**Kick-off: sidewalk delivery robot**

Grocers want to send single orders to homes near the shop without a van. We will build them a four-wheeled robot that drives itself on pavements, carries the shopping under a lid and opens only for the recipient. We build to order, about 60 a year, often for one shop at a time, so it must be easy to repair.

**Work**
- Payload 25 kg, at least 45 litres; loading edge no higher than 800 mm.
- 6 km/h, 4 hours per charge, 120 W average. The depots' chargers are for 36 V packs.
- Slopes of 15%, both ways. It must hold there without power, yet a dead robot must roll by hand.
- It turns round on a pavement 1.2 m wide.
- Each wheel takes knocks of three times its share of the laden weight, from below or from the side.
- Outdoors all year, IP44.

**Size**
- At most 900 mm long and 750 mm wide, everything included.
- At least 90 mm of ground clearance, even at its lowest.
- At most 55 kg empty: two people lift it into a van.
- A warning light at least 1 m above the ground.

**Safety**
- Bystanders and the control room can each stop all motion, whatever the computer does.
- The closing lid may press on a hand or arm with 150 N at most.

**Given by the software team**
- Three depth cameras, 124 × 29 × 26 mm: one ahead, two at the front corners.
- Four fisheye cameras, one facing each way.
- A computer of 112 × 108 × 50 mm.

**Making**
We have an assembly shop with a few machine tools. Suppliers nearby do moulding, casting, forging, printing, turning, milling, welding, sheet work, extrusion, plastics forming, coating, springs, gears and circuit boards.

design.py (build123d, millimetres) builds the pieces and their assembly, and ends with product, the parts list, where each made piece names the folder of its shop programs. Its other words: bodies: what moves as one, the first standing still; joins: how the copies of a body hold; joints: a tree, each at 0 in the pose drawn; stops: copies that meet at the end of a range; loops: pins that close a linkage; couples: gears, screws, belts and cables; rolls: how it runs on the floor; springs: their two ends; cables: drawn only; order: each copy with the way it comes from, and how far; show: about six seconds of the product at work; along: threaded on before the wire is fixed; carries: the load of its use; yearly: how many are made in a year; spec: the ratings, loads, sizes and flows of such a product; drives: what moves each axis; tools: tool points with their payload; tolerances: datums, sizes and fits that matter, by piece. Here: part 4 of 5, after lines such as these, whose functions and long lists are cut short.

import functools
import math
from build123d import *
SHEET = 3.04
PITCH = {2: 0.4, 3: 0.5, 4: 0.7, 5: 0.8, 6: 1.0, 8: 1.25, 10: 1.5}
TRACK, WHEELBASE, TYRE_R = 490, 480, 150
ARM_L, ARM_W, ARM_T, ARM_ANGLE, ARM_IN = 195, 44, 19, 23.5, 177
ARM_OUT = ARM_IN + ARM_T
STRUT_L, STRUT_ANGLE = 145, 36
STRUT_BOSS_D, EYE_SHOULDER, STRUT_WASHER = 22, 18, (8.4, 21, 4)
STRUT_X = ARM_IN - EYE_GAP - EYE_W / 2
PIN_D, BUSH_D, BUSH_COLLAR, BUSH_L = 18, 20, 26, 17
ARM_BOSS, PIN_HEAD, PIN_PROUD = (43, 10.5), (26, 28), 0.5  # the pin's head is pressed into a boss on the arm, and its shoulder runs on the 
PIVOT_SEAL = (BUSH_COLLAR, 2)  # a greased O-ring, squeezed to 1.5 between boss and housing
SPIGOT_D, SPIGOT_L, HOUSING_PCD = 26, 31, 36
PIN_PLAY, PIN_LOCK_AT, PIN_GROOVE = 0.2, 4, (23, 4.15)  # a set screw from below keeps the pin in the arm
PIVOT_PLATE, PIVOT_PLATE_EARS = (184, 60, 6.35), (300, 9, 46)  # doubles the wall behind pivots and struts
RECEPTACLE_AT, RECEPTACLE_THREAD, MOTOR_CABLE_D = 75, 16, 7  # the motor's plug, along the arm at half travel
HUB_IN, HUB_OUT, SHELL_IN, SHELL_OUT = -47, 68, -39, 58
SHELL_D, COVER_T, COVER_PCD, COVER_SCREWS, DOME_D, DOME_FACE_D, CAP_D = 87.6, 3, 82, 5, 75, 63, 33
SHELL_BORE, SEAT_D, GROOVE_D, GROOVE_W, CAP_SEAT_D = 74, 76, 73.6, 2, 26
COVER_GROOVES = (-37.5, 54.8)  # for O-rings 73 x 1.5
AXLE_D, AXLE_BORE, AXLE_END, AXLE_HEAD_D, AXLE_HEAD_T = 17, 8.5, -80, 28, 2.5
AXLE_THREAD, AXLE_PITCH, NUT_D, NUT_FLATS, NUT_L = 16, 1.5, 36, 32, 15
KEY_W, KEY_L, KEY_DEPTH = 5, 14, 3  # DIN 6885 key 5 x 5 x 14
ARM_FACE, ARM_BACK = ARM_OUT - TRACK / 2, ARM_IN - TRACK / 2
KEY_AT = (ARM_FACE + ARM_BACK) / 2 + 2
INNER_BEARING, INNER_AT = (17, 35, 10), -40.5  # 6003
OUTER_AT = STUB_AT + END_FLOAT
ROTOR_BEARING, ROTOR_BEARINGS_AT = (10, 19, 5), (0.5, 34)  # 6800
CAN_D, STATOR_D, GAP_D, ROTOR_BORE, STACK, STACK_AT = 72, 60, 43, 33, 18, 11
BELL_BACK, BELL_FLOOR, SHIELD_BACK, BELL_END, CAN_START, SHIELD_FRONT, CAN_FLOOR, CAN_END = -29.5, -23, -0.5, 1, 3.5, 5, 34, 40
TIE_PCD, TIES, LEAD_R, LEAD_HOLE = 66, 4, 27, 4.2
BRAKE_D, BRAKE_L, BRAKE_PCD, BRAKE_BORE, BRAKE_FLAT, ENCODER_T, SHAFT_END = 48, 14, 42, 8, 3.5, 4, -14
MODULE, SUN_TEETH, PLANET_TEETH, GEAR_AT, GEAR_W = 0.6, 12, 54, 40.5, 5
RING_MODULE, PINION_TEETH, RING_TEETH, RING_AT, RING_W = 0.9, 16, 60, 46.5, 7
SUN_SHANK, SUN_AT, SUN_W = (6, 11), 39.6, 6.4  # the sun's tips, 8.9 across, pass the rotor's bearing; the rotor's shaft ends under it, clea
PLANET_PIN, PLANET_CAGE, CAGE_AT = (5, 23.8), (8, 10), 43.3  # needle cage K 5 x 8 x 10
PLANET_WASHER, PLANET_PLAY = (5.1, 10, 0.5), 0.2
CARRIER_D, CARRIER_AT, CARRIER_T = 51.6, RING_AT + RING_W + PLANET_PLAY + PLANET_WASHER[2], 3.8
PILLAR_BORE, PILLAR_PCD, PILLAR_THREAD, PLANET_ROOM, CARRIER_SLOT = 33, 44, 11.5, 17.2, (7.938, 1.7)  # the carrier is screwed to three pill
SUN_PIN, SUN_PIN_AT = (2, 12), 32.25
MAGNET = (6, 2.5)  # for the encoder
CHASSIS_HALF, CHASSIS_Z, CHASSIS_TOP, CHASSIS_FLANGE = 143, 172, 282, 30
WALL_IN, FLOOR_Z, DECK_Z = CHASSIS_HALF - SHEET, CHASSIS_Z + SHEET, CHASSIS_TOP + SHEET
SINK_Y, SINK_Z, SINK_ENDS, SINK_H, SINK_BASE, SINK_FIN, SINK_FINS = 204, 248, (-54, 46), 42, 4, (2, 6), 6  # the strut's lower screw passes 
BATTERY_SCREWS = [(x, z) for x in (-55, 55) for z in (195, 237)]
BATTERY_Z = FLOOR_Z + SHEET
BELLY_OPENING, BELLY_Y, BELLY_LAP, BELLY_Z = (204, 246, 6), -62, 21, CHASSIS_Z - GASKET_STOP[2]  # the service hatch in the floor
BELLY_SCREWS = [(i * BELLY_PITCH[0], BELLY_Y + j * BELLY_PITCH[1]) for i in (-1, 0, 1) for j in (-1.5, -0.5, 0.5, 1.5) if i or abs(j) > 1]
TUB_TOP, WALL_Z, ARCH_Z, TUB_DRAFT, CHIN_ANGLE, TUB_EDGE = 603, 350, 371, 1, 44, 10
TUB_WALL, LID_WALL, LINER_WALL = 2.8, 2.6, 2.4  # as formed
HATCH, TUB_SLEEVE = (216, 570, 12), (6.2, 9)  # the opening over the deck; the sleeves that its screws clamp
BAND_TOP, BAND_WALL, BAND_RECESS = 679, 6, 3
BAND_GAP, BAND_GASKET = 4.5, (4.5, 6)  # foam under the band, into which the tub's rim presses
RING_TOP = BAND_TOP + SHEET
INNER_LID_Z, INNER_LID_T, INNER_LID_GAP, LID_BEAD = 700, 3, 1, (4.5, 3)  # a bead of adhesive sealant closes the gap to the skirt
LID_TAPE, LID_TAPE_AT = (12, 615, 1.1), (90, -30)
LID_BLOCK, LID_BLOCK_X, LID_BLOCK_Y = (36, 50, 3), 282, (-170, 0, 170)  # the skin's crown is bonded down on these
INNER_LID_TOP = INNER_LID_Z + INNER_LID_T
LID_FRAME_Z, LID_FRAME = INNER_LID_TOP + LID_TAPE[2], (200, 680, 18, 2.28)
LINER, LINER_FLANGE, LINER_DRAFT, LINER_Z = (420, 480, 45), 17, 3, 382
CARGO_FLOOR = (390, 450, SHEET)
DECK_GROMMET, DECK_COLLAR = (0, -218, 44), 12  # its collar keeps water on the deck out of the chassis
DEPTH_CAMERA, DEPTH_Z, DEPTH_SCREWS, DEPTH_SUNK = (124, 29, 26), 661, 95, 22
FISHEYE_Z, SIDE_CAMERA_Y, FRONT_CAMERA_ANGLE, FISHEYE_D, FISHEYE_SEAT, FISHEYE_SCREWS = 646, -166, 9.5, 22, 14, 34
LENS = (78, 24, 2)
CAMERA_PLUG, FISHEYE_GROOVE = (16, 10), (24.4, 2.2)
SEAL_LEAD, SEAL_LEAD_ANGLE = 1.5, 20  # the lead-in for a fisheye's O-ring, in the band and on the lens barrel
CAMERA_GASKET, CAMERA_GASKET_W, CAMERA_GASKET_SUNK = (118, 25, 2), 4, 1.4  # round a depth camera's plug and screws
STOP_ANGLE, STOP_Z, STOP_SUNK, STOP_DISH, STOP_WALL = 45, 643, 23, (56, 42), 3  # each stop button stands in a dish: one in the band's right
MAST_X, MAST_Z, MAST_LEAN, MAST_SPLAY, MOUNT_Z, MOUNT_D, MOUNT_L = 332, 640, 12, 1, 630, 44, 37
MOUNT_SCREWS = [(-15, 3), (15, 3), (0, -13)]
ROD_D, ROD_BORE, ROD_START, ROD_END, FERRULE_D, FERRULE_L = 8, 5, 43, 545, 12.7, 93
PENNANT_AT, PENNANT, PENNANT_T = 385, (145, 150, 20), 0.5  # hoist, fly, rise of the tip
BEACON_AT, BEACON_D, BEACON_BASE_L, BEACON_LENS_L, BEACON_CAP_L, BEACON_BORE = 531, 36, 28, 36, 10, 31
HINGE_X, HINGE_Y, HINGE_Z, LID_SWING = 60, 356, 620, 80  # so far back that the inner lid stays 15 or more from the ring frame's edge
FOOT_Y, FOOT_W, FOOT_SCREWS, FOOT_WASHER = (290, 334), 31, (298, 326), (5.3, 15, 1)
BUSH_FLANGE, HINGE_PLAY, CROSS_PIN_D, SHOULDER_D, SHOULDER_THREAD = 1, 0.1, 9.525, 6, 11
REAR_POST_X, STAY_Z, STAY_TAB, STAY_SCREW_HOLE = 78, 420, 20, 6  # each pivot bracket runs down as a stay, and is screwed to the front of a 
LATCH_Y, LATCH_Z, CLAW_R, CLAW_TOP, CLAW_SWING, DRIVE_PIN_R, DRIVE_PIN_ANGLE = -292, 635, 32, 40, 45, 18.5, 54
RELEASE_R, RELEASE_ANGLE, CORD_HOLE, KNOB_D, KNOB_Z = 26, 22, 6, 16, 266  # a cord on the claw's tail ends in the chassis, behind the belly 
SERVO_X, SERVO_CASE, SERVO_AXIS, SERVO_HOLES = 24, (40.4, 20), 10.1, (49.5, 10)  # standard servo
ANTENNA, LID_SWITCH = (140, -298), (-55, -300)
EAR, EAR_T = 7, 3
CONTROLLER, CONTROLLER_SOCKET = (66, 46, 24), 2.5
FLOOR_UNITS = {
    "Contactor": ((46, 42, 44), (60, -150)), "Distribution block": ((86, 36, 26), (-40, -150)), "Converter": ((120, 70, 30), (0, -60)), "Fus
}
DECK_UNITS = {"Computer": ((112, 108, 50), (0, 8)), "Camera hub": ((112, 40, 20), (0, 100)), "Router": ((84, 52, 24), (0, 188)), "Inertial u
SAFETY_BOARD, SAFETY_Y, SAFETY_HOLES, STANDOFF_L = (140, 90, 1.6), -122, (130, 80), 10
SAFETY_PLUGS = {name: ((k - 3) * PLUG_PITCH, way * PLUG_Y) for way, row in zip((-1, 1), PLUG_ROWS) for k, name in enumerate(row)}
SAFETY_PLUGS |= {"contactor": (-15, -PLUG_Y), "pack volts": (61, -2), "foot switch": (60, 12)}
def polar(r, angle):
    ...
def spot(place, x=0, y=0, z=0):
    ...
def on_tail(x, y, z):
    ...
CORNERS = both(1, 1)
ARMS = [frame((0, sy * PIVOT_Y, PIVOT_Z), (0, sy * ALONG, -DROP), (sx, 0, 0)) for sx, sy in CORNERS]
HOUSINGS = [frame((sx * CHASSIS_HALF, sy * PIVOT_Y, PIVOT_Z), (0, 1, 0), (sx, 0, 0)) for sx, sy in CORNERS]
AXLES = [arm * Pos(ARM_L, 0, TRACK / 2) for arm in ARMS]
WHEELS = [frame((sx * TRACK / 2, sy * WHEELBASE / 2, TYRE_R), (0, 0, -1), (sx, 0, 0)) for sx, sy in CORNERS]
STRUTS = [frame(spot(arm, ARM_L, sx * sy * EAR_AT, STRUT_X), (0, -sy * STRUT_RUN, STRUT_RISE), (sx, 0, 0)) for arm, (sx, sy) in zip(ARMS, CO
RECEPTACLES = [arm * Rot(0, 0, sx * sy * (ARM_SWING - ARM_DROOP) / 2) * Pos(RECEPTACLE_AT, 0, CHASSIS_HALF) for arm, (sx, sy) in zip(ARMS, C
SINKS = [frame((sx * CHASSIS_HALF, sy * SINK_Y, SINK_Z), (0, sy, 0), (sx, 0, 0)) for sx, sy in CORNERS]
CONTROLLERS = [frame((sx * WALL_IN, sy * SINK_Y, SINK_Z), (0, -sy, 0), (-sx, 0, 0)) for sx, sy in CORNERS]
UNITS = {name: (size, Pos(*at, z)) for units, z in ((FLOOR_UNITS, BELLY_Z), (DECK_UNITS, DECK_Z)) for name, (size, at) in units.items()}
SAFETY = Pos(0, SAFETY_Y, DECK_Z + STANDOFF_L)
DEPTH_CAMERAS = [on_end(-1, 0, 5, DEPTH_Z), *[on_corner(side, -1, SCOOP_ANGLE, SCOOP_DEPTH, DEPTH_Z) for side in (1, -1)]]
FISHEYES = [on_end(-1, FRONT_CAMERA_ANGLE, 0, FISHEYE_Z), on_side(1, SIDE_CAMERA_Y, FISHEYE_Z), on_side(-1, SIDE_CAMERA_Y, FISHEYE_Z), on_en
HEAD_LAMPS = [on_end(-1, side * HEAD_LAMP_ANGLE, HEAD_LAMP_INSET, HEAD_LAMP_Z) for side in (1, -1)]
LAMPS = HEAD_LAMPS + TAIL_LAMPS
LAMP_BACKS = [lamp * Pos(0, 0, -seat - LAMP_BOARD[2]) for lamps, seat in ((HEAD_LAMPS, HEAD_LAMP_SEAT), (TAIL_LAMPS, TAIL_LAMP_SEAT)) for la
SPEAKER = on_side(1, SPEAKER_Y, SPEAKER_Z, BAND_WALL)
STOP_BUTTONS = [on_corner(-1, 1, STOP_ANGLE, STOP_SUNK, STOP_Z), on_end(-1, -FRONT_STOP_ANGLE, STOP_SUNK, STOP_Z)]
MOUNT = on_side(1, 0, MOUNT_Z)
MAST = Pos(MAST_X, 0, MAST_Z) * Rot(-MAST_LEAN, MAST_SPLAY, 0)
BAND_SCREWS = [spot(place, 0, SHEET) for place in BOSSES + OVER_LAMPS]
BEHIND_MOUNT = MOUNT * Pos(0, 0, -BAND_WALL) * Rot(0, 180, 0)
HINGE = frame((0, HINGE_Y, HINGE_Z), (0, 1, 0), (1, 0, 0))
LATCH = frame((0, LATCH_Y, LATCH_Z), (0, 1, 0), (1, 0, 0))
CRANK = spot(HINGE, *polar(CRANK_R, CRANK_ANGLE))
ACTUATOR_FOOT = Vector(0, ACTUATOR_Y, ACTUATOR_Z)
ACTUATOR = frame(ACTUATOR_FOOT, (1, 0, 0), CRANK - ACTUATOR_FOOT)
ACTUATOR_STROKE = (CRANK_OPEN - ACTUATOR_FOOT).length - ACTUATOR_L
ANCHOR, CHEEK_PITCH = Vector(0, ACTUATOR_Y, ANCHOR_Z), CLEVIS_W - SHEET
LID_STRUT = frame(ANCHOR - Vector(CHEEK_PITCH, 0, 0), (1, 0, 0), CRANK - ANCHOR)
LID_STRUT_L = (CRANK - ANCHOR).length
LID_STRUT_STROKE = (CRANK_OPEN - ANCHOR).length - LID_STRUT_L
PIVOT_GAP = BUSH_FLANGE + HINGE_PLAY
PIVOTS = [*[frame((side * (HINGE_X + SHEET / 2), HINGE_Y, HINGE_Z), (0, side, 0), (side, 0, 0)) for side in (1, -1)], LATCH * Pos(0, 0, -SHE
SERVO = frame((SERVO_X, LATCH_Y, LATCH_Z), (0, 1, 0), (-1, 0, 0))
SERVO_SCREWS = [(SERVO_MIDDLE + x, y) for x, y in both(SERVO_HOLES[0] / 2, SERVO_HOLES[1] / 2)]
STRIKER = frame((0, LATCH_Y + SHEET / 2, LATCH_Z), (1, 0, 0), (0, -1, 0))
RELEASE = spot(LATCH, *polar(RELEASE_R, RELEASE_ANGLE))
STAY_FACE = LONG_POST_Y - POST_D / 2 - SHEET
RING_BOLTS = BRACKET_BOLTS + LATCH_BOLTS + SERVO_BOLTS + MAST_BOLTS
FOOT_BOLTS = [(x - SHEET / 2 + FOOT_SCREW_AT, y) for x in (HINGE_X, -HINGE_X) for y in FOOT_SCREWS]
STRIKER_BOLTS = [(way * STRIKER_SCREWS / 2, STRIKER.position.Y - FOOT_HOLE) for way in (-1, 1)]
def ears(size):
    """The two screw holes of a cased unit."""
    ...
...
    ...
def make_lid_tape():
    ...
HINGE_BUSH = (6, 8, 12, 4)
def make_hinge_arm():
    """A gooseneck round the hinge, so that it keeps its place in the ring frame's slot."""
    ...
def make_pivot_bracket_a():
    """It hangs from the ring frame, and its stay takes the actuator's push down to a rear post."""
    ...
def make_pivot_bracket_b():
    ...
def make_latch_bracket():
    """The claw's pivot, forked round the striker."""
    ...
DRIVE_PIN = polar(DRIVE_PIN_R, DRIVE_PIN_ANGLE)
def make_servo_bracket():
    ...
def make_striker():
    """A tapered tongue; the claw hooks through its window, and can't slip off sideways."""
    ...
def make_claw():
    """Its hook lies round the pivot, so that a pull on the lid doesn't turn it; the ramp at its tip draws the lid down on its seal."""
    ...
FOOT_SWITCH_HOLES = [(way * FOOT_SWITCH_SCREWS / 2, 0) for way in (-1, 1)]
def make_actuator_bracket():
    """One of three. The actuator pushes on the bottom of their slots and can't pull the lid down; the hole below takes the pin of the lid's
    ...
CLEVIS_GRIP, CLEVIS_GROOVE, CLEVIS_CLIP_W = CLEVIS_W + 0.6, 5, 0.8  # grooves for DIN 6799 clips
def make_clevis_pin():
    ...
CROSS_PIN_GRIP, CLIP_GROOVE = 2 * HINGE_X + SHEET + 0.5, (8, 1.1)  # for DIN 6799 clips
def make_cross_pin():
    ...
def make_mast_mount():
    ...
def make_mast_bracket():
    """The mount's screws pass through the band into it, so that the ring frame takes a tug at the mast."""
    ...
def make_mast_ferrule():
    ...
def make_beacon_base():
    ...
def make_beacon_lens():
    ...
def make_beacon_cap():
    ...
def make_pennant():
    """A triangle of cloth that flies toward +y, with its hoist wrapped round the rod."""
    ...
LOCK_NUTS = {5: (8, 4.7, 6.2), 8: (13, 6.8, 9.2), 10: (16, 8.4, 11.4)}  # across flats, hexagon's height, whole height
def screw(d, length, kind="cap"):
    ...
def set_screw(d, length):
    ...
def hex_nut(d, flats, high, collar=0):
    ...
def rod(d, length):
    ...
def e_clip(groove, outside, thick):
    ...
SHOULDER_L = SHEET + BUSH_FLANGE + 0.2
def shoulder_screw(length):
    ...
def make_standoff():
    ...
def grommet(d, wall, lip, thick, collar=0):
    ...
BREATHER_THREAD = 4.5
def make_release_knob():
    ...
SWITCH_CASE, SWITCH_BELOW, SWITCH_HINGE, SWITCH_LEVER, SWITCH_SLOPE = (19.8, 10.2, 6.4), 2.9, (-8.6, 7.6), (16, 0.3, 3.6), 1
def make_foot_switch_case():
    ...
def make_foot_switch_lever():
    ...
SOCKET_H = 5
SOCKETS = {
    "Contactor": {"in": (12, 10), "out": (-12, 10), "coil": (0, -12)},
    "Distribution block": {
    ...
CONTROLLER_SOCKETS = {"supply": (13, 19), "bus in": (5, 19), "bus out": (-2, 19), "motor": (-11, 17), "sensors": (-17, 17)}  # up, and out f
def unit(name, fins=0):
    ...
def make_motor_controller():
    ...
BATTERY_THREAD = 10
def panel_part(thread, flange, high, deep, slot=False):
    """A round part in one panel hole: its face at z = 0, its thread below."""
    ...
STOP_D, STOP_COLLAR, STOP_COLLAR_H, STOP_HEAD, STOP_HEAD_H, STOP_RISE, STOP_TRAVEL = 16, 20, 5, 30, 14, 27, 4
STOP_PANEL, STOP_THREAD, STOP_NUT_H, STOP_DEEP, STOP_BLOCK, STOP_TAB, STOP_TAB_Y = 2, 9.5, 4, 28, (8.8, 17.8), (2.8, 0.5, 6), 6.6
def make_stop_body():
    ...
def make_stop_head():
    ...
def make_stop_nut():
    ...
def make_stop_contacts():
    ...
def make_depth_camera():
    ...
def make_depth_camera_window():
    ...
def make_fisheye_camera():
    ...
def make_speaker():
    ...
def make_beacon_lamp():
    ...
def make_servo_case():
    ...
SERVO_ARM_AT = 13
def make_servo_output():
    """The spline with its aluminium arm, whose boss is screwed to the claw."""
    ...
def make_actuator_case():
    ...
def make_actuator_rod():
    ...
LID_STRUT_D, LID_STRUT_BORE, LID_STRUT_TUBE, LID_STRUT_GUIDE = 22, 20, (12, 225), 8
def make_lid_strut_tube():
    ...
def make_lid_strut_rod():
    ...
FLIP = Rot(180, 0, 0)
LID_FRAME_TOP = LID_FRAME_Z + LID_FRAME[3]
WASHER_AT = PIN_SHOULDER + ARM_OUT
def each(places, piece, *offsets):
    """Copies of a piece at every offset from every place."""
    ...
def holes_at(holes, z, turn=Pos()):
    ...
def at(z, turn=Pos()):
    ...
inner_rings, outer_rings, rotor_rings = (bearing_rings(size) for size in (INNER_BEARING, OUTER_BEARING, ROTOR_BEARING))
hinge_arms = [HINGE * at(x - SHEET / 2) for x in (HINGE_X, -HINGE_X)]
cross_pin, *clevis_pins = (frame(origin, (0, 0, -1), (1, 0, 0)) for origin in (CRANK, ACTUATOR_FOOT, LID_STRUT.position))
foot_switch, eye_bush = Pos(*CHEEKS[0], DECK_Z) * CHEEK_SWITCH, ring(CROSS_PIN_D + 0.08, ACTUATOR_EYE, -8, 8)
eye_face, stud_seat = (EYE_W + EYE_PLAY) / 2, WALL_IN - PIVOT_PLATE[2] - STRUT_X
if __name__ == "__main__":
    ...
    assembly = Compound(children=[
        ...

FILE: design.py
        *each(HOUSINGS, make_pivot_housing()),  # Pivot housing
        *each(HOUSINGS, screw(5, 20), *holes_at(HOUSING_HOLES, -SHEET - PIVOT_PLATE[2], FLIP)),  # Housing screw

        *each(HOUSINGS, flanged_bush(PIN_D, BUSH_D, BUSH_COLLAR, BUSH_L), at(HOUSING_L), at(-SPIGOT_L, FLIP)),  # Pivot bush
        *each(HOUSINGS, o_ring(*PIVOT_SEAL), at(HOUSING_L + (BUSH_FLANGE + PIN_PROUD) / 2)),  # Pivot seal
        *each(ARMS[1:3], make_swing_arm_a(), at(ARM_IN)),  # Swing arm A
        *each(ARMS[::3], make_swing_arm_b(), at(ARM_IN)),  # Swing arm B
        *each(ARMS, make_pivot_pin(), at(ARM_OUT)),  # Pivot pin
        *each([arm * at(ARM_IN) * pin_lock(sx * sy, PIN_GROOVE[0] / 2 + 10) for arm, (sx, sy) in zip(ARMS, CORNERS)], set_screw(4, 10)),  # Pivot set screw
        *each(ARMS, ring(10.5, 30, 0, 2.5), at(WASHER_AT, FLIP)),  # Pivot washer
        *each(ARMS, hex_nut(10, *LOCK_NUTS[10]), at(WASHER_AT - 2.5, FLIP)),  # Pivot nut
        *each(STRUTS, make_strut_tube()),  # Strut tube
        *each(STRUTS, make_strut_rod()),  # Strut rod
        *each(STRUTS, make_strut_spring(), Pos(STRUT_FLOOR, 0) * ALONG_X),  # Strut spring
        *each(STRUTS, make_strut_buffer(), ALONG_X),  # Strut buffer
        *each(STRUTS, make_strut_boss(), Pos(STRUT_L, 0, CHASSIS_HALF - STRUT_X)),  # Strut boss
        *each(STRUTS, make_strut_spacer(), at(ARM_IN - STRUT_X, FLIP)),  # Strut spacer
        *each(STRUTS, ring(*STRUT_WASHER[:2], 0, STRUT_WASHER[2]), at(-eye_face, FLIP), Pos(STRUT_L, 0, eye_face), Pos(STRUT_L, 0, stud_seat) * FLIP),  # Strut washer
        *each(STRUTS, screw(8, 35), at(-eye_face - STRUT_WASHER[2], FLIP)),  # Lower strut screw
        *each(STRUTS, screw(8, 60), Pos(STRUT_L, 0, eye_face + STRUT_WASHER[2])),  # Upper strut screw
        *each(STRUTS, hex_nut(8, *LOCK_NUTS[8]), Pos(STRUT_L, 0, stud_seat - STRUT_WASHER[2]) * FLIP),  # Stud nut
        *each(RECEPTACLES, make_motor_receptacle()),  # Motor receptacle
        *each(RECEPTACLES, hex_nut(RECEPTACLE_THREAD, 20, 4), at(-SHEET, FLIP)),  # Receptacle nut
        *each(RECEPTACLES, make_motor_plug(), MOTOR_PLUG),  # Motor plug
        *each(SINKS, make_heat_sink()),  # Heat sink
        *each(CONTROLLERS, make_motor_controller()),  # Motor controller
        *each(CONTROLLERS, screw(4, 10, "button"), *holes_at(ears(CONTROLLER), EAR_T)),  # Controller screw
        *each(WHEELS, make_tyre()),  # Tyre
        *each(WHEELS, make_spoked_wheel()),  # Spoked wheel
        *each(WHEELS, make_hub_shell()),  # Hub shell
        *each(WHEELS, make_inner_cover()),  # Inner cover
        *each(WHEELS, make_outer_cover()),  # Outer cover
        *each(WHEELS, make_hub_cap(), at(HUB_OUT)),  # Hub cap
        *each(WHEELS, screw(3, 10, "button"), *holes_at(COVER_HOLES, SHELL_IN - COVER_T, FLIP), *holes_at(COVER_HOLES, SHELL_OUT + COVER_T)),  # Cover screw
        *each(WHEELS, o_ring(73, 1.5), *[at(z + GROOVE_W / 2) for z in COVER_GROOVES]),  # Cover O-ring
        *each(WHEELS, make_shaft_seal(), at(HUB_IN)),  # Shaft seal
        *each(WHEELS, inner_rings[1], at(INNER_AT)),  # Inboard bearing outer ring
        *each(AXLES, inner_rings[0], at(INNER_AT)),  # Inboard bearing inner ring
        *each(WHEELS, outer_rings[1], at(OUTER_AT)),  # Outboard bearing outer ring
        *each(AXLES, outer_rings[0], at(OUTER_AT)),  # Outboard bearing inner ring
        *each(AXLES, make_axle()),  # Axle
        *each(AXLES, make_axle_key(), Pos(KEY_DEPTH - AXLE_D / 2, 0, KEY_AT)),  # Axle key
        *each(AXLES, ring(MOTOR_CABLE_D, AXLE_BORE + 0.3, 9, 19), at(AXLE_END)),  # Cable seal
        *each(AXLES, make_seal_sleeve()),  # Seal sleeve
        *each(AXLES, make_axle_nut(), at(ARM_BACK)),  # Axle nut
        *each(AXLES, make_brake_bell()),  # Brake bell
        *each(AXLES, make_end_shield()),  # End shield
        *each(AXLES, grommet(LEAD_HOLE, SHIELD_FRONT - SHIELD_BACK, 0.7, 0.8), *holes_at(LEAD_HOLES, SHIELD_BACK)),  # Lead grommet
        *each(AXLES, make_motor_can()),  # Motor can
        *each(AXLES, screw(3, 40), *holes_at(TIE_HOLES, BELL_BACK, FLIP)),  # Tie screw
        *each(AXLES, make_stator(), at(STACK_AT)),  # Motor stator
        *each(AXLES, make_windings(), at(STACK_AT)),  # Motor windings
        *each(AXLES, make_rotor(), at(STACK_AT)),  # Motor rotor
        *each(AXLES, make_rotor_shaft()),  # Rotor shaft
        *each(AXLES, rotor_rings[1], *map(at, ROTOR_BEARINGS_AT)),  # Rotor bearing outer ring
        *each(AXLES, rotor_rings[0], *map(at, ROTOR_BEARINGS_AT)),  # Rotor bearing inner ring
        *each(AXLES, make_brake_body(), at(SHIELD_BACK)),  # Brake body
        *each(AXLES, make_brake_disc(), at(SHIELD_BACK)),  # Brake disc
        *each(AXLES, make_encoder(), at(SHIELD_BACK - BRAKE_L)),  # Encoder
        *each(AXLES, rod(*MAGNET), at(SHAFT_END, FLIP)),  # Encoder magnet
        *each(AXLES, screw(3, 25), *holes_at(BRAKE_HOLES, SHIELD_BACK - BRAKE_L - ENCODER_T, FLIP)),  # Brake screw
        *each(AXLES, make_sun(), at(SUN_AT)),  # Sun gear
        *each(AXLES, rod(*SUN_PIN), SUN_PIN_PLACE),  # Sun pin
        *each(AXLES, make_planet(), *holes_at(PLANETS, GEAR_AT)),  # Planet gear
        *each(AXLES, ring(PLANET_PIN[0] + 0.04, PLANET_CAGE[0], 0, PLANET_CAGE[1]), *holes_at(PLANETS, CAGE_AT)),  # Planet needle cage
        *each(AXLES, ring(*PLANET_WASHER[:2], 0, PLANET_WASHER[2]), *holes_at(PLANETS, CAN_END), *holes_at(PLANETS, CARRIER_AT, FLIP)),  # Planet washer
        *each(WHEELS, make_ring_gear(), at(RING_AT)),  # Ring gear
        *each(AXLES, rod(*PLANET_PIN), *holes_at(PLANETS, (CAN_FLOOR + CARRIER_TOP - PLANET_PIN[1]) / 2)),  # Planet pin
        *each(AXLES, make_planet_carrier()),  # Planet carrier
        *each(AXLES, screw(4, 12, "button"), *holes_at(PILLARS, CARRIER_TOP - CARRIER_SLOT[1])),  # Carrier screw
        UNITS["Contactor"][1] * unit("Contactor"),  # Contactor-1
        UNITS["Distribution block"][1] * unit("Distribution block"),  # Distribution block-1
        UNITS["Converter"][1] * unit("Converter", 15),  # Converter-1
        UNITS["Fuse holder"][1] * unit("Fuse holder"),  # Fuse holder-1
        UNITS["Precharge unit"][1] * unit("Precharge unit"),  # Precharge unit-1
        UNITS["Computer"][1] * unit("Computer", 15),  # Computer-1
        UNITS["Camera hub"][1] * unit("Camera hub"),  # Camera hub-1
        UNITS["Router"][1] * unit("Router"),  # Router-1
        UNITS["Inertial unit"][1] * unit("Inertial unit"),  # Inertial unit-1
        UNITS["Radio stop receiver"][1] * unit("Radio stop receiver"),  # Radio stop receiver-1
        *each(holes_at(unit_holes(FLOOR_UNITS), BELLY_Z + EAR_T) + holes_at(unit_holes(DECK_UNITS), DECK_Z + EAR_T), screw(3, 6, "button")),  # Unit screw
        at(CHASSIS_TOP) * make_deck(),  # Deck-1
        Pos(*DECK_GROMMET[:2], CHASSIS_TOP) * grommet(DECK_GROMMET[2], SHEET, 3, 2, DECK_COLLAR),  # Deck grommet-1
        Pos(0, RELEASE.Y, CHASSIS_TOP) * grommet(CORD_HOLE, SHEET, 1.8, 2, DECK_COLLAR),  # Cord grommet-1
        Pos(0, RELEASE.Y, KNOB_Z) * make_release_knob(),  # Release knob-1
        *each(holes_at(FLANGE_NUTS[:4], DECK_Z), screw(6, 12, "button")),  # Deck screw
        *each(holes_at(STANDOFFS, DECK_Z), make_standoff()),  # Standoff
        SAFETY * make_safety_board(),  # Safety board-1
        *each(holes_at(STANDOFFS, DECK_Z + STANDOFF_L + SAFETY_BOARD[2]) + [SERVO * hole for hole in holes_at(SERVO_SCREWS, 2.5)], screw(3, 6, "button")),  # Small screw
        *each(holes_at(FRONT_POSTS, DECK_Z), make_long_post()),  # Long post
        *each(holes_at(REAR_POSTS, DECK_Z), make_rear_post()),  # Rear post
        *each(holes_at(SHORT_POSTS, DECK_Z), make_short_post()),  # Short post
        *each(holes_at(LONG_POSTS + SHORT_POSTS, CHASSIS_TOP, FLIP) + holes_at(SHORT_POSTS, LINER_Z) + holes_at(LONG_POSTS, RING_TOP) + GRAB_ENDS, screw(6, 16, "button")),  # Post screw
        at(LINER_Z - CARGO_FLOOR[2]) * make_cargo_floor(),  # Cargo floor-1
        make_tub(),  # Tub-1
        *each(holes_at(FLANGE_NUTS[4:], DECK_Z), ring(*TUB_SLEEVE, 0, TUB_WALL)),  # Tub sleeve
        *each(holes_at(FLANGE_NUTS[4:], DECK_Z + TUB_WALL), ring(6.4, 18, 0, 1.6)),  # Tub washer
        *each(holes_at(FLANGE_NUTS[4:], DECK_Z + TUB_WALL + 1.6), screw(6, 16, "button")),  # Tub screw
        make_front_strip(),  # Front strip-1
        Rot(0, 0, 180) * make_rear_strip(),  # Rear strip-1
        *each(HEAD_LAMPS, make_head_lamp_housing()),  # Head lamp housing
        *each(LAMPS, make_lamp_lens(), at(-LENS[2])),  # Lamp lens
        *each(LAMP_BACKS[:2], make_lamp_board()),  # Lamp board
        *each(LAMP_BACKS[2:], make_tail_lamp_board()),  # Tail lamp board
        *each(LAMP_BACKS, screw(2.9, 9.5, "pan"), *holes_at(LAMP_HOLES, 0, FLIP)),  # Lamp screw
        at(TUB_TOP + BAND_GAP) * make_band_gasket(),  # Band gasket-1
        at(BAND_TOP) * make_ring_frame(),  # Ring frame-1
        *each(holes_at(HINGE_COLLARS, RING_TOP), make_hinge_collar()),  # Hinge collar
        Pos(*LATCH_COLLAR, RING_TOP) * make_latch_collar(),  # Latch collar-1
        at(RING_TOP) * make_liner_gasket(),  # Liner gasket-1
        make_band_front(),  # Band front-1
        make_band_front_left(),  # Band front left-1
        make_band_front_right(),  # Band front right-1
        make_band_left(),  # Band left-1
        make_band_right(),  # Band right-1
        make_band_rear_left(),  # Band rear left-1
        make_band_rear_right(),  # Band rear right-1
        make_band_rear(),  # Band rear-1
        *each([Pos(p) for p in BAND_SCREWS], screw(4.2, 13, "pan")),  # Band screw
        *each(DEPTH_CAMERAS, make_depth_camera(), at(-DEPTH_SUNK)),  # Depth camera
        *each(DEPTH_CAMERAS, make_depth_camera_window(), at(-DEPTH_SUNK)),  # Depth camera window
        *each(DEPTH_CAMERAS, screw(4, 8, "button"), *holes_at(DEPTH_HOLES, -DEPTH_SUNK - 4, FLIP)),  # Depth camera screw
        *each(DEPTH_CAMERAS, make_camera_gasket(), at(-DEPTH_SUNK - CAMERA_GASKET_SUNK)),  # Camera gasket
        *each(FISHEYES, o_ring(FISHEYE_D, 1.5), at(SEAL_LEAD + FISHEYE_GROOVE[1] / 2 - FISHEYE_SEAT)),  # Fisheye O-ring
        *each(FISHEYES, make_fisheye_camera(), at(-FISHEYE_SEAT)),  # Fisheye camera
        *each(FISHEYES, screw(2.9, 9.5, "pan"), *holes_at(FISHEYE_HOLES, -FISHEYE_SEAT - 3, FLIP)),  # Fisheye screw
        SPEAKER * make_speaker(),  # Speaker-1
        *each(STOP_BUTTONS, make_stop_body()),  # Emergency stop button body
        *each(STOP_BUTTONS, make_stop_head()),  # Emergency stop button head
        *each(STOP_BUTTONS, make_stop_nut(), at(STOP_PANEL - STOP_WALL)),  # Emergency stop button nut
        *each(STOP_BUTTONS, make_stop_contacts()),  # Emergency stop button contacts
        Pos(*ANTENNA, RING_TOP) * panel_part(12, 54, 12, 14),  # Antenna-1
        Pos(*LID_SWITCH, RING_TOP) * panel_part(12, 16, 12, 24),  # Lid switch-1
        Pos(*LID_SWITCH, INNER_LID_Z) * FLIP * rod(10, 3),  # Lid magnet-1
        make_liner(),  # Cargo liner-1
        at(INNER_LID_Z) * make_lid_seal(),  # Lid seal-1
        PIVOTS[0] * at(PIVOT_GAP) * make_pivot_bracket_a(),  # Pivot bracket A-1
        PIVOTS[1] * at(PIVOT_GAP) * make_pivot_bracket_b(),  # Pivot bracket B-1
        PIVOTS[2] * Rot(0, 180, 0) * make_latch_bracket(),  # Latch bracket-1
        *each([on_tail(x, STAY_FACE, STAY_Z) for x, _ in REAR_POSTS], screw(5, 16, "button"), FLIP),  # Stay screw
        *each(PIVOTS, flanged_bush(*HINGE_BUSH), at(PIVOT_GAP, FLIP)),  # Hinge bush
        *each(PIVOTS, shoulder_screw(SHOULDER_L)),  # Shoulder screw
        *each(PIVOTS, hex_nut(5, *LOCK_NUTS[5]), at(-SHEET, FLIP)),  # Hinge nut
        *each([Pos(p) for p in RING_BOLTS] + holes_at(FOOT_BOLTS, LID_FRAME_TOP + FOOT_WASHER[2]) + holes_at(STRIKER_BOLTS, LID_FRAME_Z - SHEET, FLIP), screw(5, 10, "button")),  # Bracket screw
        *each(holes_at(FOOT_BOLTS, LID_FRAME_TOP), ring(*FOOT_WASHER[:2], 0, FOOT_WASHER[2])),  # Lid washer
        *each(hinge_arms, make_hinge_arm()),  # Hinge arm
        cross_pin * make_cross_pin(),  # Cross pin-1
        *each([cross_pin, cross_pin * FLIP], e_clip(8, 16, 1), at(CROSS_PIN_GRIP / 2 + 0.05)),  # Cross pin clip
        *each(holes_at(CHEEKS, DECK_Z), make_actuator_bracket()),  # Actuator bracket
        *each(holes_at(CLEVIS_NUTS, DECK_Z + SHEET), screw(5, 10, "button")),  # Actuator screw
        *each(clevis_pins, make_clevis_pin()),  # Clevis pin
        *each(clevis_pins, e_clip(CLEVIS_GROOVE, 11, 0.7), *[turn * at(CLEVIS_GRIP / 2 + 0.05) for turn in (Pos(), FLIP)]),  # Clevis clip
        foot_switch * make_foot_switch_case(),  # Foot switch case-1
        foot_switch * make_foot_switch_lever(),  # Foot switch lever-1
        *each([foot_switch], screw(2, 10), *holes_at(FOOT_SWITCH_HOLES, -SWITCH_CASE[2], FLIP)),  # Foot switch screw
        ACTUATOR * make_actuator_case(),  # Lid actuator case-1
        ACTUATOR * make_actuator_rod(),  # Lid actuator rod-1
        cross_pin * eye_bush,  # Lid actuator bush-1
        LID_STRUT * make_lid_strut_tube(),  # Lid strut tube-1
        LID_STRUT * make_lid_strut_rod(),  # Lid strut rod-1
        cross_pin * at(-CHEEK_PITCH) * eye_bush,  # Lid strut bush-1
        LATCH * at(-SHEET / 2) * make_claw(),  # Latch claw-1
        LATCH * at(SERVO_X) * make_servo_bracket(),  # Servo bracket-1
        SERVO * make_servo_case(),  # Latch servo case-1
        SERVO * make_servo_output(),  # Latch servo output-1
        LATCH * Pos(*DRIVE_PIN, SERVO_X - SERVO_ARM_AT) * screw(3, 12, "button"),  # Claw screw-1
        STRIKER * make_striker(),  # Striker-1
        at(INNER_LID_Z) * make_inner_lid(),  # Inner lid-1
        *each([Pos(side * LID_TAPE_AT[0], LID_TAPE_AT[1], INNER_LID_TOP) for side in (1, -1)], make_lid_tape()),  # Lid tape
        *each([Pos(0, y) * Rot(0, 0, angle) for angle in (0, 180) for y in LID_BLOCK_Y], make_lid_block()),  # Lid block
        at(LID_FRAME_Z) * make_lid_frame(),  # Lid frame-1
        make_lid_skin(),  # Lid skin-1
        make_lid_bead(),  # Lid bead-1
        MOUNT * make_mast_mount(),  # Mast mount-1
        BEHIND_MOUNT * make_mast_bracket(),  # Mast bracket-1
        *each([MOUNT], screw(4, 50), *holes_at(MOUNT_SCREWS, MOUNT_L)),  # Mast screw
        MAST * make_mast_ferrule(),  # Mast ferrule-1
        MAST * ring(ROD_BORE, ROD_D, ROD_START, ROD_END),  # Mast rod-1
        MAST * at(PENNANT_AT) * make_pennant(),  # Pennant-1
        MAST * at(BEACON_AT) * make_beacon_base(),  # Beacon base-1
        MAST * at(BEACON_AT + BEACON_BASE_L + 4) * make_beacon_lamp(),  # Beacon lamp-1
        MAST * at(BEACON_AT + BEACON_BASE_L) * make_beacon_lens(),  # Beacon lens-1
        MAST * at(BEACON_AT + BEACON_BASE_L + BEACON_LENS_L) * make_beacon_cap(),  # Beacon cap-1
    ])


# ---- Product ----

AL_SHEET, AL_BAR, STAINLESS, FREE_STAINLESS, ALLOY = "aluminium 5052-H32", "aluminium 6061-T6", "stainless steel 304", "stainless steel 303", "alloy steel 42CrMo4"
WHITE, BLACK, BRIGHT, BLACK_METAL = "white plastic", "black plastic", "aluminium", "black paint"
BAND_SECTIONS = [f"Band {where}" for where in ("front", "front left", "front right", "left", "right", "rear left", "rear right", "rear")]
MADE = {
    (AL_SHEET, BRIGHT): ["Chassis", "Nose panel", "Rear frame", "Battery tray", "Belly plate", "Deck", "Cargo floor", "Lid frame", "Grab bracket"],
    (AL_SHEET, "white paint"): ["Ring frame"],
    (AL_SHEET, "dark grey paint"): ["Rear panel"],
    (AL_BAR, BRIGHT): ["Pivot plate", "Pivot housing", "Swing arm A", "Swing arm B", "Hub cap", "Brake bell", "End shield", "Motor can", "Planet carrier", "Long post", "Rear post", "Short post", "Grab bar"],
    (AL_BAR, "black anodised"): ["Hub shell", "Inner cover", "Outer cover", "Mast ferrule"],
    ("aluminium 6063-T6", BRIGHT): ["Heat sink", "Side panel"],
    ("aluminium A356", BRIGHT): ["Spoked wheel"],
    (ALLOY, "nickel"): ["Axle", "Cross pin"],
    (FREE_STAINLESS, "stainless steel"): ["Seal sleeve", "Axle nut", "Rotor shaft", "Clevis pin"],
    ("stainless steel 420", "stainless steel"): ["Pivot pin", "Strut boss", "Strut spacer"],
    (STAINLESS, "stainless steel"): ["Pivot bracket A", "Pivot bracket B", "Hinge arm", "Actuator bracket", "Latch bracket", "Latch claw", "Servo bracket", "Striker", "Mast bracket"],
    ("foam", "black rubber"): ["Rear gasket", "Belly gasket", "Camera gasket"],
    ("ASA", WHITE): ["Tub", "Lid skin", "Inner lid"],
    ("ASA", "light grey plastic"): ["Cargo liner"],
    ("ASA", BLACK): ["Front strip", "Rear strip", "Beacon base", "Beacon cap"],
    ("PA12", BLACK): ["Head lamp housing", "Mast mount", "Hinge collar", "Latch collar", "Lid block", *BAND_SECTIONS],
    ("acrylic", "clear"): ["Lamp lens"],
    ("acrylic", "#f6d2cc plastic"): ["Beacon lens"],
    ("fabric", "white fabric"): ["Pennant"],
    ("FR4", WHITE): ["Lamp board", "Tail lamp board"],
    ("FR4", "green plastic"): ["Safety board"],
}
STANDARD = {
    "Flange nut": "CLINCH M6", "Clinch nut": "CLINCH M5", "Panel screw": "ISO7380 M5x12", "Rear screw": "ISO7380 M5x16", "Housing screw": "ISO4762 M5x20", "Pivot nut": "ISO7040 M10",
    "Controller screw": "ISO7380 M4x10", "Cover screw": "ISO7380 M3x10", "Cover O-ring": "ORING 73x1.5", "Brake screw": "ISO4762 M3x25",
    "Inboard bearing outer ring": "BEARING 6003", "Inboard bearing inner ring": "BEARING 6003", "Outboard bearing outer ring": "BEARING 6903", "Outboard bearing inner ring": "BEARING 6903",
    "Rotor bearing outer ring": "BEARING 6800", "Rotor bearing inner ring": "BEARING 6800", "Encoder magnet": "MAGNET 6x2.5", "Sun pin": "ISO2338 2x12", "Unit screw": "ISO7380 M3x6",
    "Deck screw": "ISO7380 M6x12", "Small screw": "ISO7380 M3x6", "Post screw": "ISO7380 M6x16", "Tub screw": "ISO7380 M6x16", "Lamp screw": "TAPPING 2.9x9.5", "Band screw": "TAPPING 4.2x13",
    "Dock screw": "ISO7380 M4x8", "Depth camera screw": "ISO7380 M4x8", "Fisheye screw": "TAPPING 2.9x9.5", "Lid magnet": "MAGNET 10x3", "Hinge nut": "ISO7040 M5", "Bracket screw": "ISO7380 M5x10", "Cross pin clip": "DIN6799 8",
    "Actuator screw": "ISO7380 M5x10", "Stay screw": "ISO7380 M5x16", "Claw screw": "ISO7380 M3x12", "Clevis clip": "DIN6799 5", "Mast screw": "ISO4762 M4x50", "Foot switch screw": "ISO4762 M2x10",
    "Pivot set screw": "ISO4026 M4x10", "Fisheye O-ring": "ORING 22x1.5", "Pivot seal": "ORING 26x2",
}


def thread(male, d, pitch, start, end, x=0, y=0):
    return {"male": male, "d": d, "pitch": pitch, "from": [x, y, start], "to": [x, y, end]}


def bought(name, material, finish, grams, *threads):
    return {"bought": name, "material": material, "finish": finish, "grams": grams, **({"threads": list(threads)} if threads else {})}


# A laden turn on the spot, at a friction of 0.8, asks 15.6 N m of each wheel on average and 25 on the loaded diagonal; the drive gives 14.6 rated and 29 peak.
MOTOR_RATED, MOTOR_PEAK, GEAR_EFFICIENCY = 0.9, 1.8, 0.96  # N m at 7 A, and at the controller's limit of 14 A
MOTOR = "frameless torque motor 60 x 18, bore 33, 36 V, 2200 rpm, 0.13 N m/A, 0.9 N m, 2.7 N m peak, thermistor"

GEARS = "planetary reducer gear set 16.9:1, sun 12 with cross hole, three stepped planets 54 (module 0.6) and 16 (module 0.9, shift +0.4, root 12.87) on needle cages K 5 x 8 x 10, ring 60, greased"
BRAKE = "slim spring-applied brake 0.6 N m, 36 V, 10 W to open and 2 W to hold, bore 8, 48 x 14"
STRUT = "spring strut 8/20 with steel coil, oil damping for any position and bump buffer, made to order: 145 between bushed 14 mm eyes at 216 N, 45 N/mm, 3 out and 13 in"
LID_ACTUATOR = "electric linear actuator 12 V 25 W, 350 N, 25 mm/s, stroke 105, IP65, with end switches, potentiometer and a friction brake that slips at 500 N"
LID_SPRING = "two-way spring strut 8/22 with steel coil, oil damping and end buffer, made to order: 261 between eyes at 170 N of push, 2.5 N/mm, 102 out"
FOOT_SWITCH = "sealed subminiature microswitch with lever and leads, 20 x 10, 5 A, IP67"
LATCH_SERVO = "hobby servo standard 60 g, digital, waterproof IP67, 180 deg, 5 V, 2 N m, with drive arm"
STOP = "emergency stop button 16 mm, 30 mm head, twist release, 2 NC, IP65"
DEPTH = "sealed stereo depth camera with colour, IP65, USB 3, 5 V 3 W, 124 x 29 x 26"
BOUGHT = {
    "Tyre": bought("pneumatic tyre 50-203, block tread, 300 x 56, 60 kg, with inner tube and Schrader valve bent 90 deg", "rubber", "black rubber", 660),
    "Motor stator": bought(MOTOR, "laminated silicon steel", "steel", 175),
    "Motor windings": bought(MOTOR, "copper, potted", "copper", 45),
    "Motor rotor": bought(MOTOR, "steel ring with neodymium magnets", "nickel", 85),
    "Sun gear": bought(GEARS, "hardened steel", "blackened steel", 4),
    "Planet gear": bought(GEARS, "hardened steel", "steel", 34),
    "Planet needle cage": bought(GEARS, "hardened steel", "steel", 1),
    "Planet pin": bought("needle roller DIN 5402 5 x 23.8, hardened and ground", "bearing steel 100Cr6", "steel", 3.6),
    "Planet washer": bought("shim ring 5 x 10 x 0.5, steel, DIN 988", "spring steel", "blackened steel", 0.2),
    "Tie screw": {"bought": "ISO4762 M3x40 12.9, with nylon patch", "finish": "blackened steel"},  # set to 1.8 N m: their clamp carries the wheel's torque from the can to the bell
    "Carrier screw": {"bought": "ISO7380 M4x12 10.9, with nylon patch", "finish": "blackened steel"},
    "Ring gear": bought(GEARS, "hardened steel", "blackened steel", 120),
    "Brake body": bought(BRAKE, "mild steel S235", "zinc steel", 125),
    "Brake disc": bought(BRAKE, "steel hub, disc with linings", "black plastic", 18),
    "Encoder": bought("on-axis absolute magnetic encoder module 5 V, 4096 steps, RS-485, with thermistor input", "potted board", "green plastic", 6),
    "Shaft seal": bought("rotary shaft seal 22 x 35 x 5, type A, nbr", "rubber", "black rubber", 6),
    "Axle key": bought("parallel key DIN 6885 A 5 x 5 x 14", "steel C45", "steel", 2),
    "Cable seal": bought("silicone cable seal for a 7 mm cable in an 8.5 mm bore, 10 long", "silicone", "black rubber", 0.3),
    "Gasket spacer": bought("aluminium round spacer M5 x 2, plain, outside 10", AL_BAR, BRIGHT, 0.4),
    "Tub sleeve": bought("aluminium round spacer M6, cut to 2.8, plain, outside 9", AL_BAR, BRIGHT, 0.3),
    "Pivot bush": bought("flanged plain bush 18 x 20 x 17, flange 26, plastic", "filled pa6 with solid lubricant", "dark grey plastic", 1.8),
    "Hinge bush": bought("flanged plain bush 6 x 8 x 4, flange 12, plastic", "filled pa6 with solid lubricant", "dark grey plastic", 0.2),
    "Pivot washer": bought("large washer ISO7093 M10, 30 x 2.5, stainless", STAINLESS, "stainless steel", 12),
    "Tub washer": bought("large washer ISO7093 M6, 18 x 1.6, stainless", STAINLESS, "stainless steel", 3),
    "Lid washer": bought("large washer ISO7093 M5, 15 x 1, stainless", STAINLESS, "stainless steel", 1.3),
    "Strut tube": bought(STRUT, STAINLESS, BLACK_METAL, 85),
    "Strut rod": bought(STRUT, STAINLESS, "chrome", 40),
    "Strut spring": bought(STRUT, "spring steel", "steel", 48),
    "Strut buffer": bought(STRUT, "TPU", "black rubber", 2),
    "Strut washer": bought("heavy washer DIN 7349 M8, 21 x 4, 300 HV, zinc flake", "steel C45", "zinc steel", 9),
    "Lower strut screw": {"bought": "ISO4762 M8x35 10.9, zinc flake, with nylon patch", "finish": "zinc steel"},
    "Upper strut screw": {"bought": "ISO4762 M8x60 10.9, zinc flake", "finish": "zinc steel"},
    "Stud nut": bought("nylon-insert lock nut ISO 7040 M8, full height, class 10, zinc flake", "bolt steel 23MnB4", "zinc steel", 6, thread(False, 8, PITCH[8], 0, LOCK_NUTS[8][1])),
    "Bracket nut": {"bought": "CLINCH M5", "material": "hardened stainless steel", "finish": "stainless steel"},  # the type for stainless sheet
    "Motor receptacle": bought("angled panel receptacle M16 x 1.5 for the nine-pin hub motor plug, keyed, IP66, with leads", "PA6", BLACK, 16, thread(True, RECEPTACLE_THREAD, 1.5, 0, -ELBOW_BACK)),
    "Receptacle nut": bought("lock nut M16 x 1.5", "PA6", BLACK, 2, thread(False, RECEPTACLE_THREAD, 1.5, 0, 4)),
    "Motor plug": bought("moulded nine-pin hub motor plug, push-in, keyed, 3 poles of 25 A and 6 of 2 A, IP66, on a 7 mm cable", "PA6", BLACK, 12),
    "Motor controller": bought("brushless servo motor controller 36 V, 10 A, peak set to 14 A, CAN, with 12 V logic supply of its own (1.5 W), RS-485 encoder input, torque-off input, brake output and brake release input", "aluminium", BLACK_METAL, 130),
    "Battery": bought(
        "lithium-ion battery pack 36 V 16.7 Ah, 600 Wh, with 70 A protection board, thermistor, fused charging input and blind-mate plug, made to order", "cells in an aluminium case", "dark blue paint", 3800,
        *[{"male": False, "d": 5, "pitch": 0.8, "from": [x, 0, z - BATTERY_Z], "to": [x, -BATTERY_THREAD, z - BATTERY_Z]} for x, z in BATTERY_SCREWS],
    ),
    "Battery dock": bought("blind-mate drawer receptacle, floating 1 mm each way, touch-proof, 2 poles of 75 A and 5 of 10 A", "PBT-GF30 V0", BLACK, 45),
    "Key switch": bought("key switch 19 mm, three positions (off, run, push), 48 V 10 A, IP65", STAINLESS, "chrome", 40, thread(True, 19, 1, 0, -14)),
    "Key switch nut": bought("panel nut M19 x 1", STAINLESS, "stainless steel", 4, thread(False, 19, 1, 0, 3)),
    "Charge socket": bought("capped charging socket 12 mm, four poles, 42 V 5 A, IP67", "PA6", BLACK, 12, thread(True, 12, 1, 0, -12)),
    "Panel nut": bought("panel nut M12 x 1", STAINLESS, "stainless steel", 2, thread(False, 12, 1, 0, 3)),
    "Contactor": bought("DC contactor 48 V 100 A, normally open, with mirror contact, coil 12 V 3 W", "PBT-GF30 V0", BLACK, 200),
    "Precharge unit": bought("precharge relay with resistor 47 ohm 25 W, 48 V, coil 12 V 0.5 W", "aluminium", "grey paint", 45),
    "Distribution block": bought("two-pole distribution block 58 V 100 A with four 15 A branch fuses, and a 3 A fused brake release line behind diodes", "PA6 V0", "grey plastic", 130),
    "Converter": bought("DC-DC converter 36 V to 19 V 4 A, 12 V 8 A and 5 V 3 A", "aluminium", BRIGHT, 380),
    "Fuse holder": bought("fuse holder 58 V with 60 A main fuse and 7.5 A control fuse", "PA6 V0", "red plastic", 50),
    "Computer": bought("fanless embedded computer with GPU, 19 V 35 W, CAN, USB 3", "aluminium", "dark grey paint", 950),
    "Camera hub": bought("self-powered USB 3 camera hub, four ports of 0.9 A, 12 V 1 W", "aluminium", BLACK_METAL, 130),
    "Router": bought("cellular and Wi-Fi router with satellite receiver, 12 V 5 W", "aluminium", "blue paint", 200),
    "Inertial unit": bought("inertial measurement unit, USB, 5 V 0.5 W", "aluminium", "orange paint", 20),
    "Radio stop receiver": bought("radio stop receiver with safety relay, held closed by a coded heartbeat over Ethernet or from a handset, 12 V 1 W", "ABS", "yellow plastic", 50),
    "Deck grommet": bought("rubber sleeve grommet for a 44 hole in 3 mm sheet, sleeve 12 high", "rubber EPDM", "black rubber", 10),
    "Cord grommet": bought("rubber sleeve grommet for a 6 hole in 3 mm sheet, bore 2.4, sleeve 12 high", "rubber EPDM", "black rubber", 1),
    "Drain valve": bought("rubber duckbill drain grommet for a 10 hole in 3 mm sheet", "rubber EPDM", "black rubber", 1),
    "Breather": bought("screw-in membrane vent M5, IP67", STAINLESS, "stainless steel", 2, thread(True, 5, 0.8, 0, -BREATHER_THREAD)),
    "Release knob": bought("ball knob 16, crimped on a 1.5 mm stainless wire rope", "PA6", "red plastic", 5),
    "Standoff": bought("hexagon standoff M3 x 10, male and female", STAINLESS, "stainless steel", 2, thread(True, 3, 0.5, 0, -6), thread(False, 3, 0.5, STANDOFF_L, STANDOFF_L - 7)),
    "Depth camera": bought(DEPTH, "aluminium", BRIGHT, 105, *[thread(False, 4, 0.7, 0, 6, x, y) for x, y in DEPTH_HOLES]),
    "Depth camera window": bought(DEPTH, "glass", BLACK, 10),
    "Fisheye camera": bought("fisheye camera module 190 deg, USB, 5 V 1 W, IP67", "aluminium", BLACK_METAL, 35),
    "Speaker": bought("waterproof speaker 40 mm, 4 ohm 3 W", "ABS", BLACK, 28),
    "Emergency stop button body": bought(STOP, "pa6", BLACK, 5, thread(True, STOP_D, 1, -STOP_THREAD, -0.5)),
    "Emergency stop button head": bought(STOP, "pa6", "red plastic", 6),
    "Emergency stop button nut": bought(STOP, "pa6", "grey plastic", 1.5, thread(False, STOP_D, 1, -5.9, -STOP_PANEL)),
    "Emergency stop button contacts": bought(STOP, "pa6", "grey plastic", 5),
    "Antenna": bought("puck antenna for cellular, Wi-Fi and satellite, M12 stud", "ASA", BLACK, 70, thread(True, 12, 1, 0, -14)),
    "Lid switch": bought("Hall proximity switch M12, 12 V", "PBT-GF30", BLACK, 14, thread(True, 12, 1, 0, -24)),
    "Lid seal": bought("EPDM seal 7 x 20 with a hollow sponge bulb, self-adhesive, joined to a ring", "rubber EPDM", "black rubber", 130),
    "Band gasket": bought("closed-cell EPDM foam tape 4.5 x 6, self-adhesive", "foam", "black rubber", 12),
    "Liner gasket": bought("closed-cell EPDM foam tape 6 x 3, self-adhesive", "foam", "black rubber", 6),
    "Lid bead": bought("MS polymer adhesive sealant, a bead of 4.5 x 3", "rubber", WHITE, 45),
    "Lid tape": bought("double-sided acrylic foam tape 12 x 1.1, 615 long", "foam", "grey plastic", 6),
    "Lead grommet": bought("silicone grommet for a 4.2 hole, bore 2.8", "silicone", "black rubber", 0.1),
    "Shoulder screw": bought("precision shoulder screw 6 x 4.2, M5 x 11, stainless", STAINLESS, "stainless steel", 5, thread(True, 5, 0.8, 0, -SHOULDER_THREAD)),
    "Lid actuator case": bought(LID_ACTUATOR, "aluminium", BRIGHT, 430),
    "Lid actuator rod": bought(LID_ACTUATOR, STAINLESS, "stainless steel", 90),
    "Lid actuator bush": bought(LID_ACTUATOR, "sintered bronze", "bronze", 5),
    "Lid strut tube": bought(LID_SPRING, STAINLESS, "stainless steel", 230),
    "Lid strut rod": bought(LID_SPRING, STAINLESS, "chrome", 85),
    "Lid strut bush": bought(LID_SPRING, "sintered bronze", "bronze", 5),
    "Foot switch case": bought(FOOT_SWITCH, "pbt", BLACK, 2),
    "Foot switch lever": bought(FOOT_SWITCH, "stainless spring steel 301", "stainless steel", 0.15),
    "Latch servo case": bought(LATCH_SERVO, "pa6, glass-filled", BLACK, 58),
    "Latch servo output": bought(LATCH_SERVO, "aluminium", "red paint", 5),
    "Mast rod": bought("pultruded fibreglass tube 8 x 5, 502 long", "fibreglass", BLACK, 30),
    "Beacon lamp": bought("LED beacon module, red, 12 V 1 W", "PC", "red plastic", 8),
}
pieces = {name: {"folder": name.lower().replace(" ", "_"), "material": material, "finish": finish} for (material, finish), names in MADE.items() for name in names}
pieces |= {name: {"bought": size} for name, size in STANDARD.items()} | BOUGHT
for name, size in STANDARD.items():
    if size.startswith(("ISO7380", "ISO4762", "ISO4026")):
        pieces[name] = {"bought": f"{size} A2, with nylon patch", "finish": "stainless steel"}
pieces["Axle"]["threads"] = [thread(True, AXLE_THREAD, AXLE_PITCH, AXLE_END, RELIEF_AT)]
pieces["Axle nut"]["threads"] = [thread(False, AXLE_THREAD, AXLE_PITCH, -NUT_L, 0)]

X, Y, Z = Vector(1, 0, 0), Vector(0, 1, 0), Vector(0, 0, 1)


def one(*names):
    return [f"{name}-1" for name in names]


def some(name, first, count=1):
    return [f"{name}-{first + k}" for k in range(count)]


def put(copies, way=None, travel=60, **more):
    return {"put": [copies] if isinstance(copies, str) else copies, **({"from": list(way), "travel": travel} if way else {}), **more}


def group(name, *steps):
    return {"group": name, "steps": list(steps)}


def hinge(name, on, point, axis=X, **more):
    return {"name": name, "type": "hinge", "on": on, "moves": name, "at": list(point), "axis": list(axis), **more}


def facing(place):
    return Plane(place).z_dir


def lamp_steps(n):
    ahead = facing(LAMPS[n])
    return put(f"Lamp lens-{n + 1}", ahead), put(f"Lamp board-{n + 1}" if n < 2 else f"Tail lamp board-{n - 1}", -ahead), put(some("Lamp screw", 2 * n + 1, 2), -ahead)


def stop_steps(n):
    ahead = facing(STOP_BUTTONS[n])
    body, head, nut, contacts = [f"Emergency stop button {part}-{n + 1}" for part in ("body", "head", "nut", "contacts")]
    return put([body, head], ahead), put(nut, -ahead), put(contacts, -ahead)


def cable(d, *corners, finish="black rubber", on=None):
    """A cable from corner to corner, with each corner rounded to a little over three diameters; on: the body of each corner."""
    points, on = [Vector(p) for p in corners], on or ["chassis"] * len(corners)
    ways = [(b - a).normalized() for a, b in zip(points, points[1:])]
    through = [(on[0], points[0], ways[0])]
    for body, point, before, after in zip(on[1:], points[1:], ways, ways[1:]):
        back = 3.2 * d * math.tan(math.radians(before.get_angle(after)) / 2)
        through += [(body, point - before * back, before), (body, point + after * back, after)] if back > 1.5 else [(body, point, (before + after).normalized())]
    through.append((on[-1], points[-1], ways[-1]))
    through = [stop for stop, next_stop in zip(through, through[1:] + [None]) if not next_stop or (stop[1] - next_stop[1]).length > 0.5]
    return {"d": d, "finish": finish, "through": [[body, list(point), list(way)] for body, point, way in through]}


def socket(name, which):
    size, place = UNITS[name]
    return spot(place, *SOCKETS[name][which], size[2] + SOCKET_H)


def plug(which):
    return spot(SAFETY, *SAFETY_PLUGS[which], SAFETY_BOARD[2])


def drive_socket(k, which, ahead=0):
    (sx, sy), (up, out) = CORNERS[k], CONTROLLER_SOCKETS[which]
    return Vector(sx * (WALL_IN - out), sy * (SINK_Y - CONTROLLER[0] / 2 - CONTROLLER_SOCKET - ahead), SINK_Z + up)


def level(point, z):
    return Vector(point.X, point.Y, z)


def down_to(point, z):
    return level(point, z), point


def over(a, b, z):
    return a, level(a, z), level(b, z), b


def through_deck(below, above, x, y, low, high):
    """From a socket in the chassis, through the grommet, to one on the deck."""
    hole = Vector(DECK_GROMMET[0] + x, DECK_GROMMET[1] + y)
    return below, level(below, low), level(hole, low), level(hole, high), *down_to(above, high)


def hub_lead(axle, d, angle, start, bend, finish, arm):
    """From (radius, z) in the hub back to the level bend, inward, and into the axle, where it joins the motor cable."""
    outer, inner = polar(start[0], angle), polar(2.4, angle)
    return cable(d, spot(axle, *outer, start[1]), spot(axle, *outer, bend), spot(axle, *inner, bend), spot(axle, *inner, SPLICE_AT), finish=finish, on=[arm] * 4)


def from_band(place, x, back, inward, z):
    """From the back of a part in the band, inward, and down to height z."""
    turn = spot(place, x, 0, -back - inward)
    return spot(place, x, 0, -back), turn, level(turn, z)


RATIO, SPLICE_AT, LEAD_BEND = PLANET_TEETH / SUN_TEETH * RING_TEETH / PINION_TEETH, BELL_FLOOR - 5, BELL_FLOOR + 3
TOP_SPEED = round(math.degrees(6e6 / 3600 / TYRE_R))  # 6 km/h
bodies = {
    "chassis": one("Chassis"),
    "lid": [
        *one("Lid skin", "Lid bead", "Inner lid", "Lid frame", "Lid seal", "Striker", "Lid magnet", "Cross pin"), *some("Lid tape", 1, 2), *some("Lid block", 1, 6), *some("Cross pin clip", 1, 2), *some("Hinge arm", 1, 2),
        *some("Shoulder screw", 1, 2), *some("Hinge nut", 1, 2), *some("Bracket screw", 13, 6), *some("Bracket nut", 13, 6), *some("Lid washer", 1, 4),
    ],
    "actuator": [*one("Lid actuator case", "Clevis pin"), *some("Clevis clip", 1, 2)],
    "lid drive": one("Lid actuator rod", "Lid actuator bush"),
    "lid strut": one("Lid strut tube"),
    "lid strut rod": one("Lid strut rod", "Lid strut bush"),
    "latch": [*one("Latch claw", "Latch servo output", "Claw screw"), "Hinge bush-3"],
}
joints = [
    hinge("latch", "chassis", LATCH.position, -X, range=[0, CLAW_SWING]),
    hinge("lid", "chassis", HINGE.position, -X, range=[0, LID_SWING], after={"latch": CLAW_SWING}),
    {  # its pin stays at the foot of the slots unless the lid is held up
        "name": "actuator", "type": "turn-slide", "on": "chassis", "moves": "actuator", "at": list(ACTUATOR_FOOT), "axis": list(Z), "about": list(X), "range": [0, ACTUATOR_STROKE],
        "after": {"latch": CLAW_SWING, "lid": LID_SWING}, "holds_by": "load",
    },
    {"name": "lid drive", "type": "slide", "on": "actuator", "moves": "lid drive", "at": list(CRANK), "axis": list(facing(ACTUATOR)), "range": [0, ACTUATOR_STROKE], "after": {"latch": CLAW_SWING}},
    hinge("lid strut", "chassis", LID_STRUT.position),
    {"name": "lid strut rod", "type": "slide", "on": "lid strut", "moves": "lid strut rod", "at": list(spot(LID_STRUT, 0, 0, LID_STRUT_TUBE[1])), "axis": list(facing(LID_STRUT)), "range": [0, LID_STRUT_STROKE], "after": {"latch": CLAW_SWING}},
]
loops = [{"between": [body, "lid"], "at": list(eye), "axis": list(X)} for body, eye in (("lid drive", CRANK), ("lid strut rod", spot(LID_STRUT, 0, 0, LID_STRUT_L)))]
stops = [{"joint": "lid", "at": LID_SWING, "between": one("Lid strut tube", "Lid strut rod")}, {"joint": "actuator.slide", "at": 0, "between": one("Clevis pin", "Actuator bracket")}]
drives = [
    {"joint": "lid drive", "by": one("Lid actuator case", "Lid actuator rod"), "rated": 350, "peak": 500, "speed": 25, "brake": True},  # a hand can push the lid through the brake
    {"joint": "latch", "by": one("Latch servo case", "Latch servo output"), "rated": 0.7, "peak": 2, "speed": 300},
]
FOOT_NUTS = {
    "Pivot bracket A-1": some("Bracket nut", 1, 2), "Pivot bracket B-1": some("Bracket nut", 3, 2), "Latch bracket-1": some("Bracket nut", 5, 2), "Servo bracket-1": some("Bracket nut", 7, 2),
    "Mast bracket-1": some("Bracket nut", 9, 4), "Hinge arm-1": some("Bracket nut", 13, 2), "Hinge arm-2": some("Bracket nut", 15, 2),
}
PIVOT_BRACKETS = one("Pivot bracket A", "Pivot bracket B")
springs, couples, cables, wheel_steps, arm_steps, wall_steps = [], [], [], [], [], []
joins = [
    *[["Chassis-1", other, "weld"] for other in one("Nose panel", "Rear frame", "Battery tray")],  # TIG
    *[[nut, "Chassis-1", "press"] for nut in some("Flange nut", 1, 10)],
    *[[nut, "Rear frame-1", "press"] for nut in some("Clinch nut", 1, 6)],
    *[[nut, "Deck-1", "press"] for nut in some("Clinch nut", 7, 6)],
    *[[nut, "Chassis-1", "press"] for nut in some("Clinch nut", 13, len(BELLY_SCREWS))],
    *[[nut, "Nose panel-1", "press"] for nut in some("Clinch nut", 13 + len(BELLY_SCREWS), len(GRAB_HOLES))],
    *[[nut, foot, "press"] for foot, nuts in FOOT_NUTS.items() for nut in nuts],
    *[[nut, "Lid frame-1", "press"] for nut in some("Bracket nut", 17, 2)],
    *[[valve, sheet, "press"] for valve, sheet in zip(some("Drain valve", 1, 3), one("Belly plate", "Deck", "Deck"))],
    *[[piece, "Ring frame-1", "glue"] for piece in (*some("Hinge collar", 1, 2), *one("Latch collar", "Liner gasket"))],
    *[["Band gasket-1", section, "glue"] for section in one(*BAND_SECTIONS)],
    *[[block, other, "glue"] for block in (*some("Lid block", 1, 6), "Lid bead-1") for other in one("Inner lid", "Lid skin")],
    *[[f"Clevis clip-{n + 1}", f"Clevis pin-{n // 2 + 1}", "snap"] for n in range(4)],
    *[[f"Hinge bush-{k + 1}", eye, "press"] for k, eye in enumerate([*PIVOT_BRACKETS, "Latch claw-1"])],
    *[[f"Lamp lens-{k + 1}", f"Head lamp housing-{k + 1}" if k < 2 else "Band rear-1", "glue"] for k in range(4)],
    *[[housing, "Front strip-1", "glue"] for housing in some("Head lamp housing", 1, 2)],
    *[[panel, "Chassis-1", "glue"] for panel in some("Side panel", 1, 2)],
    *[[*one(a, b), "glue"] for a, b in (
        ("Front strip", "Tub"), ("Rear strip", "Tub"), ("Speaker", "Band left"), ("Lid seal", "Inner lid"), ("Lid magnet", "Inner lid"),
        ("Mast ferrule", "Mast mount"), ("Mast rod", "Mast ferrule"), ("Pennant", "Mast rod"), ("Beacon base", "Mast rod"), ("Beacon lamp", "Beacon base"), ("Beacon lens", "Beacon base"), ("Beacon cap", "Beacon lens"),
    )],
    *[[tape, other, "glue"] for tape in some("Lid tape", 1, 2) for other in one("Inner lid", "Lid frame")],
    ["Cargo liner-1", "Cargo floor-1", "rests"],
    *[[clip, "Cross pin-1", "snap"] for clip in some("Cross pin clip", 1, 2)],
]
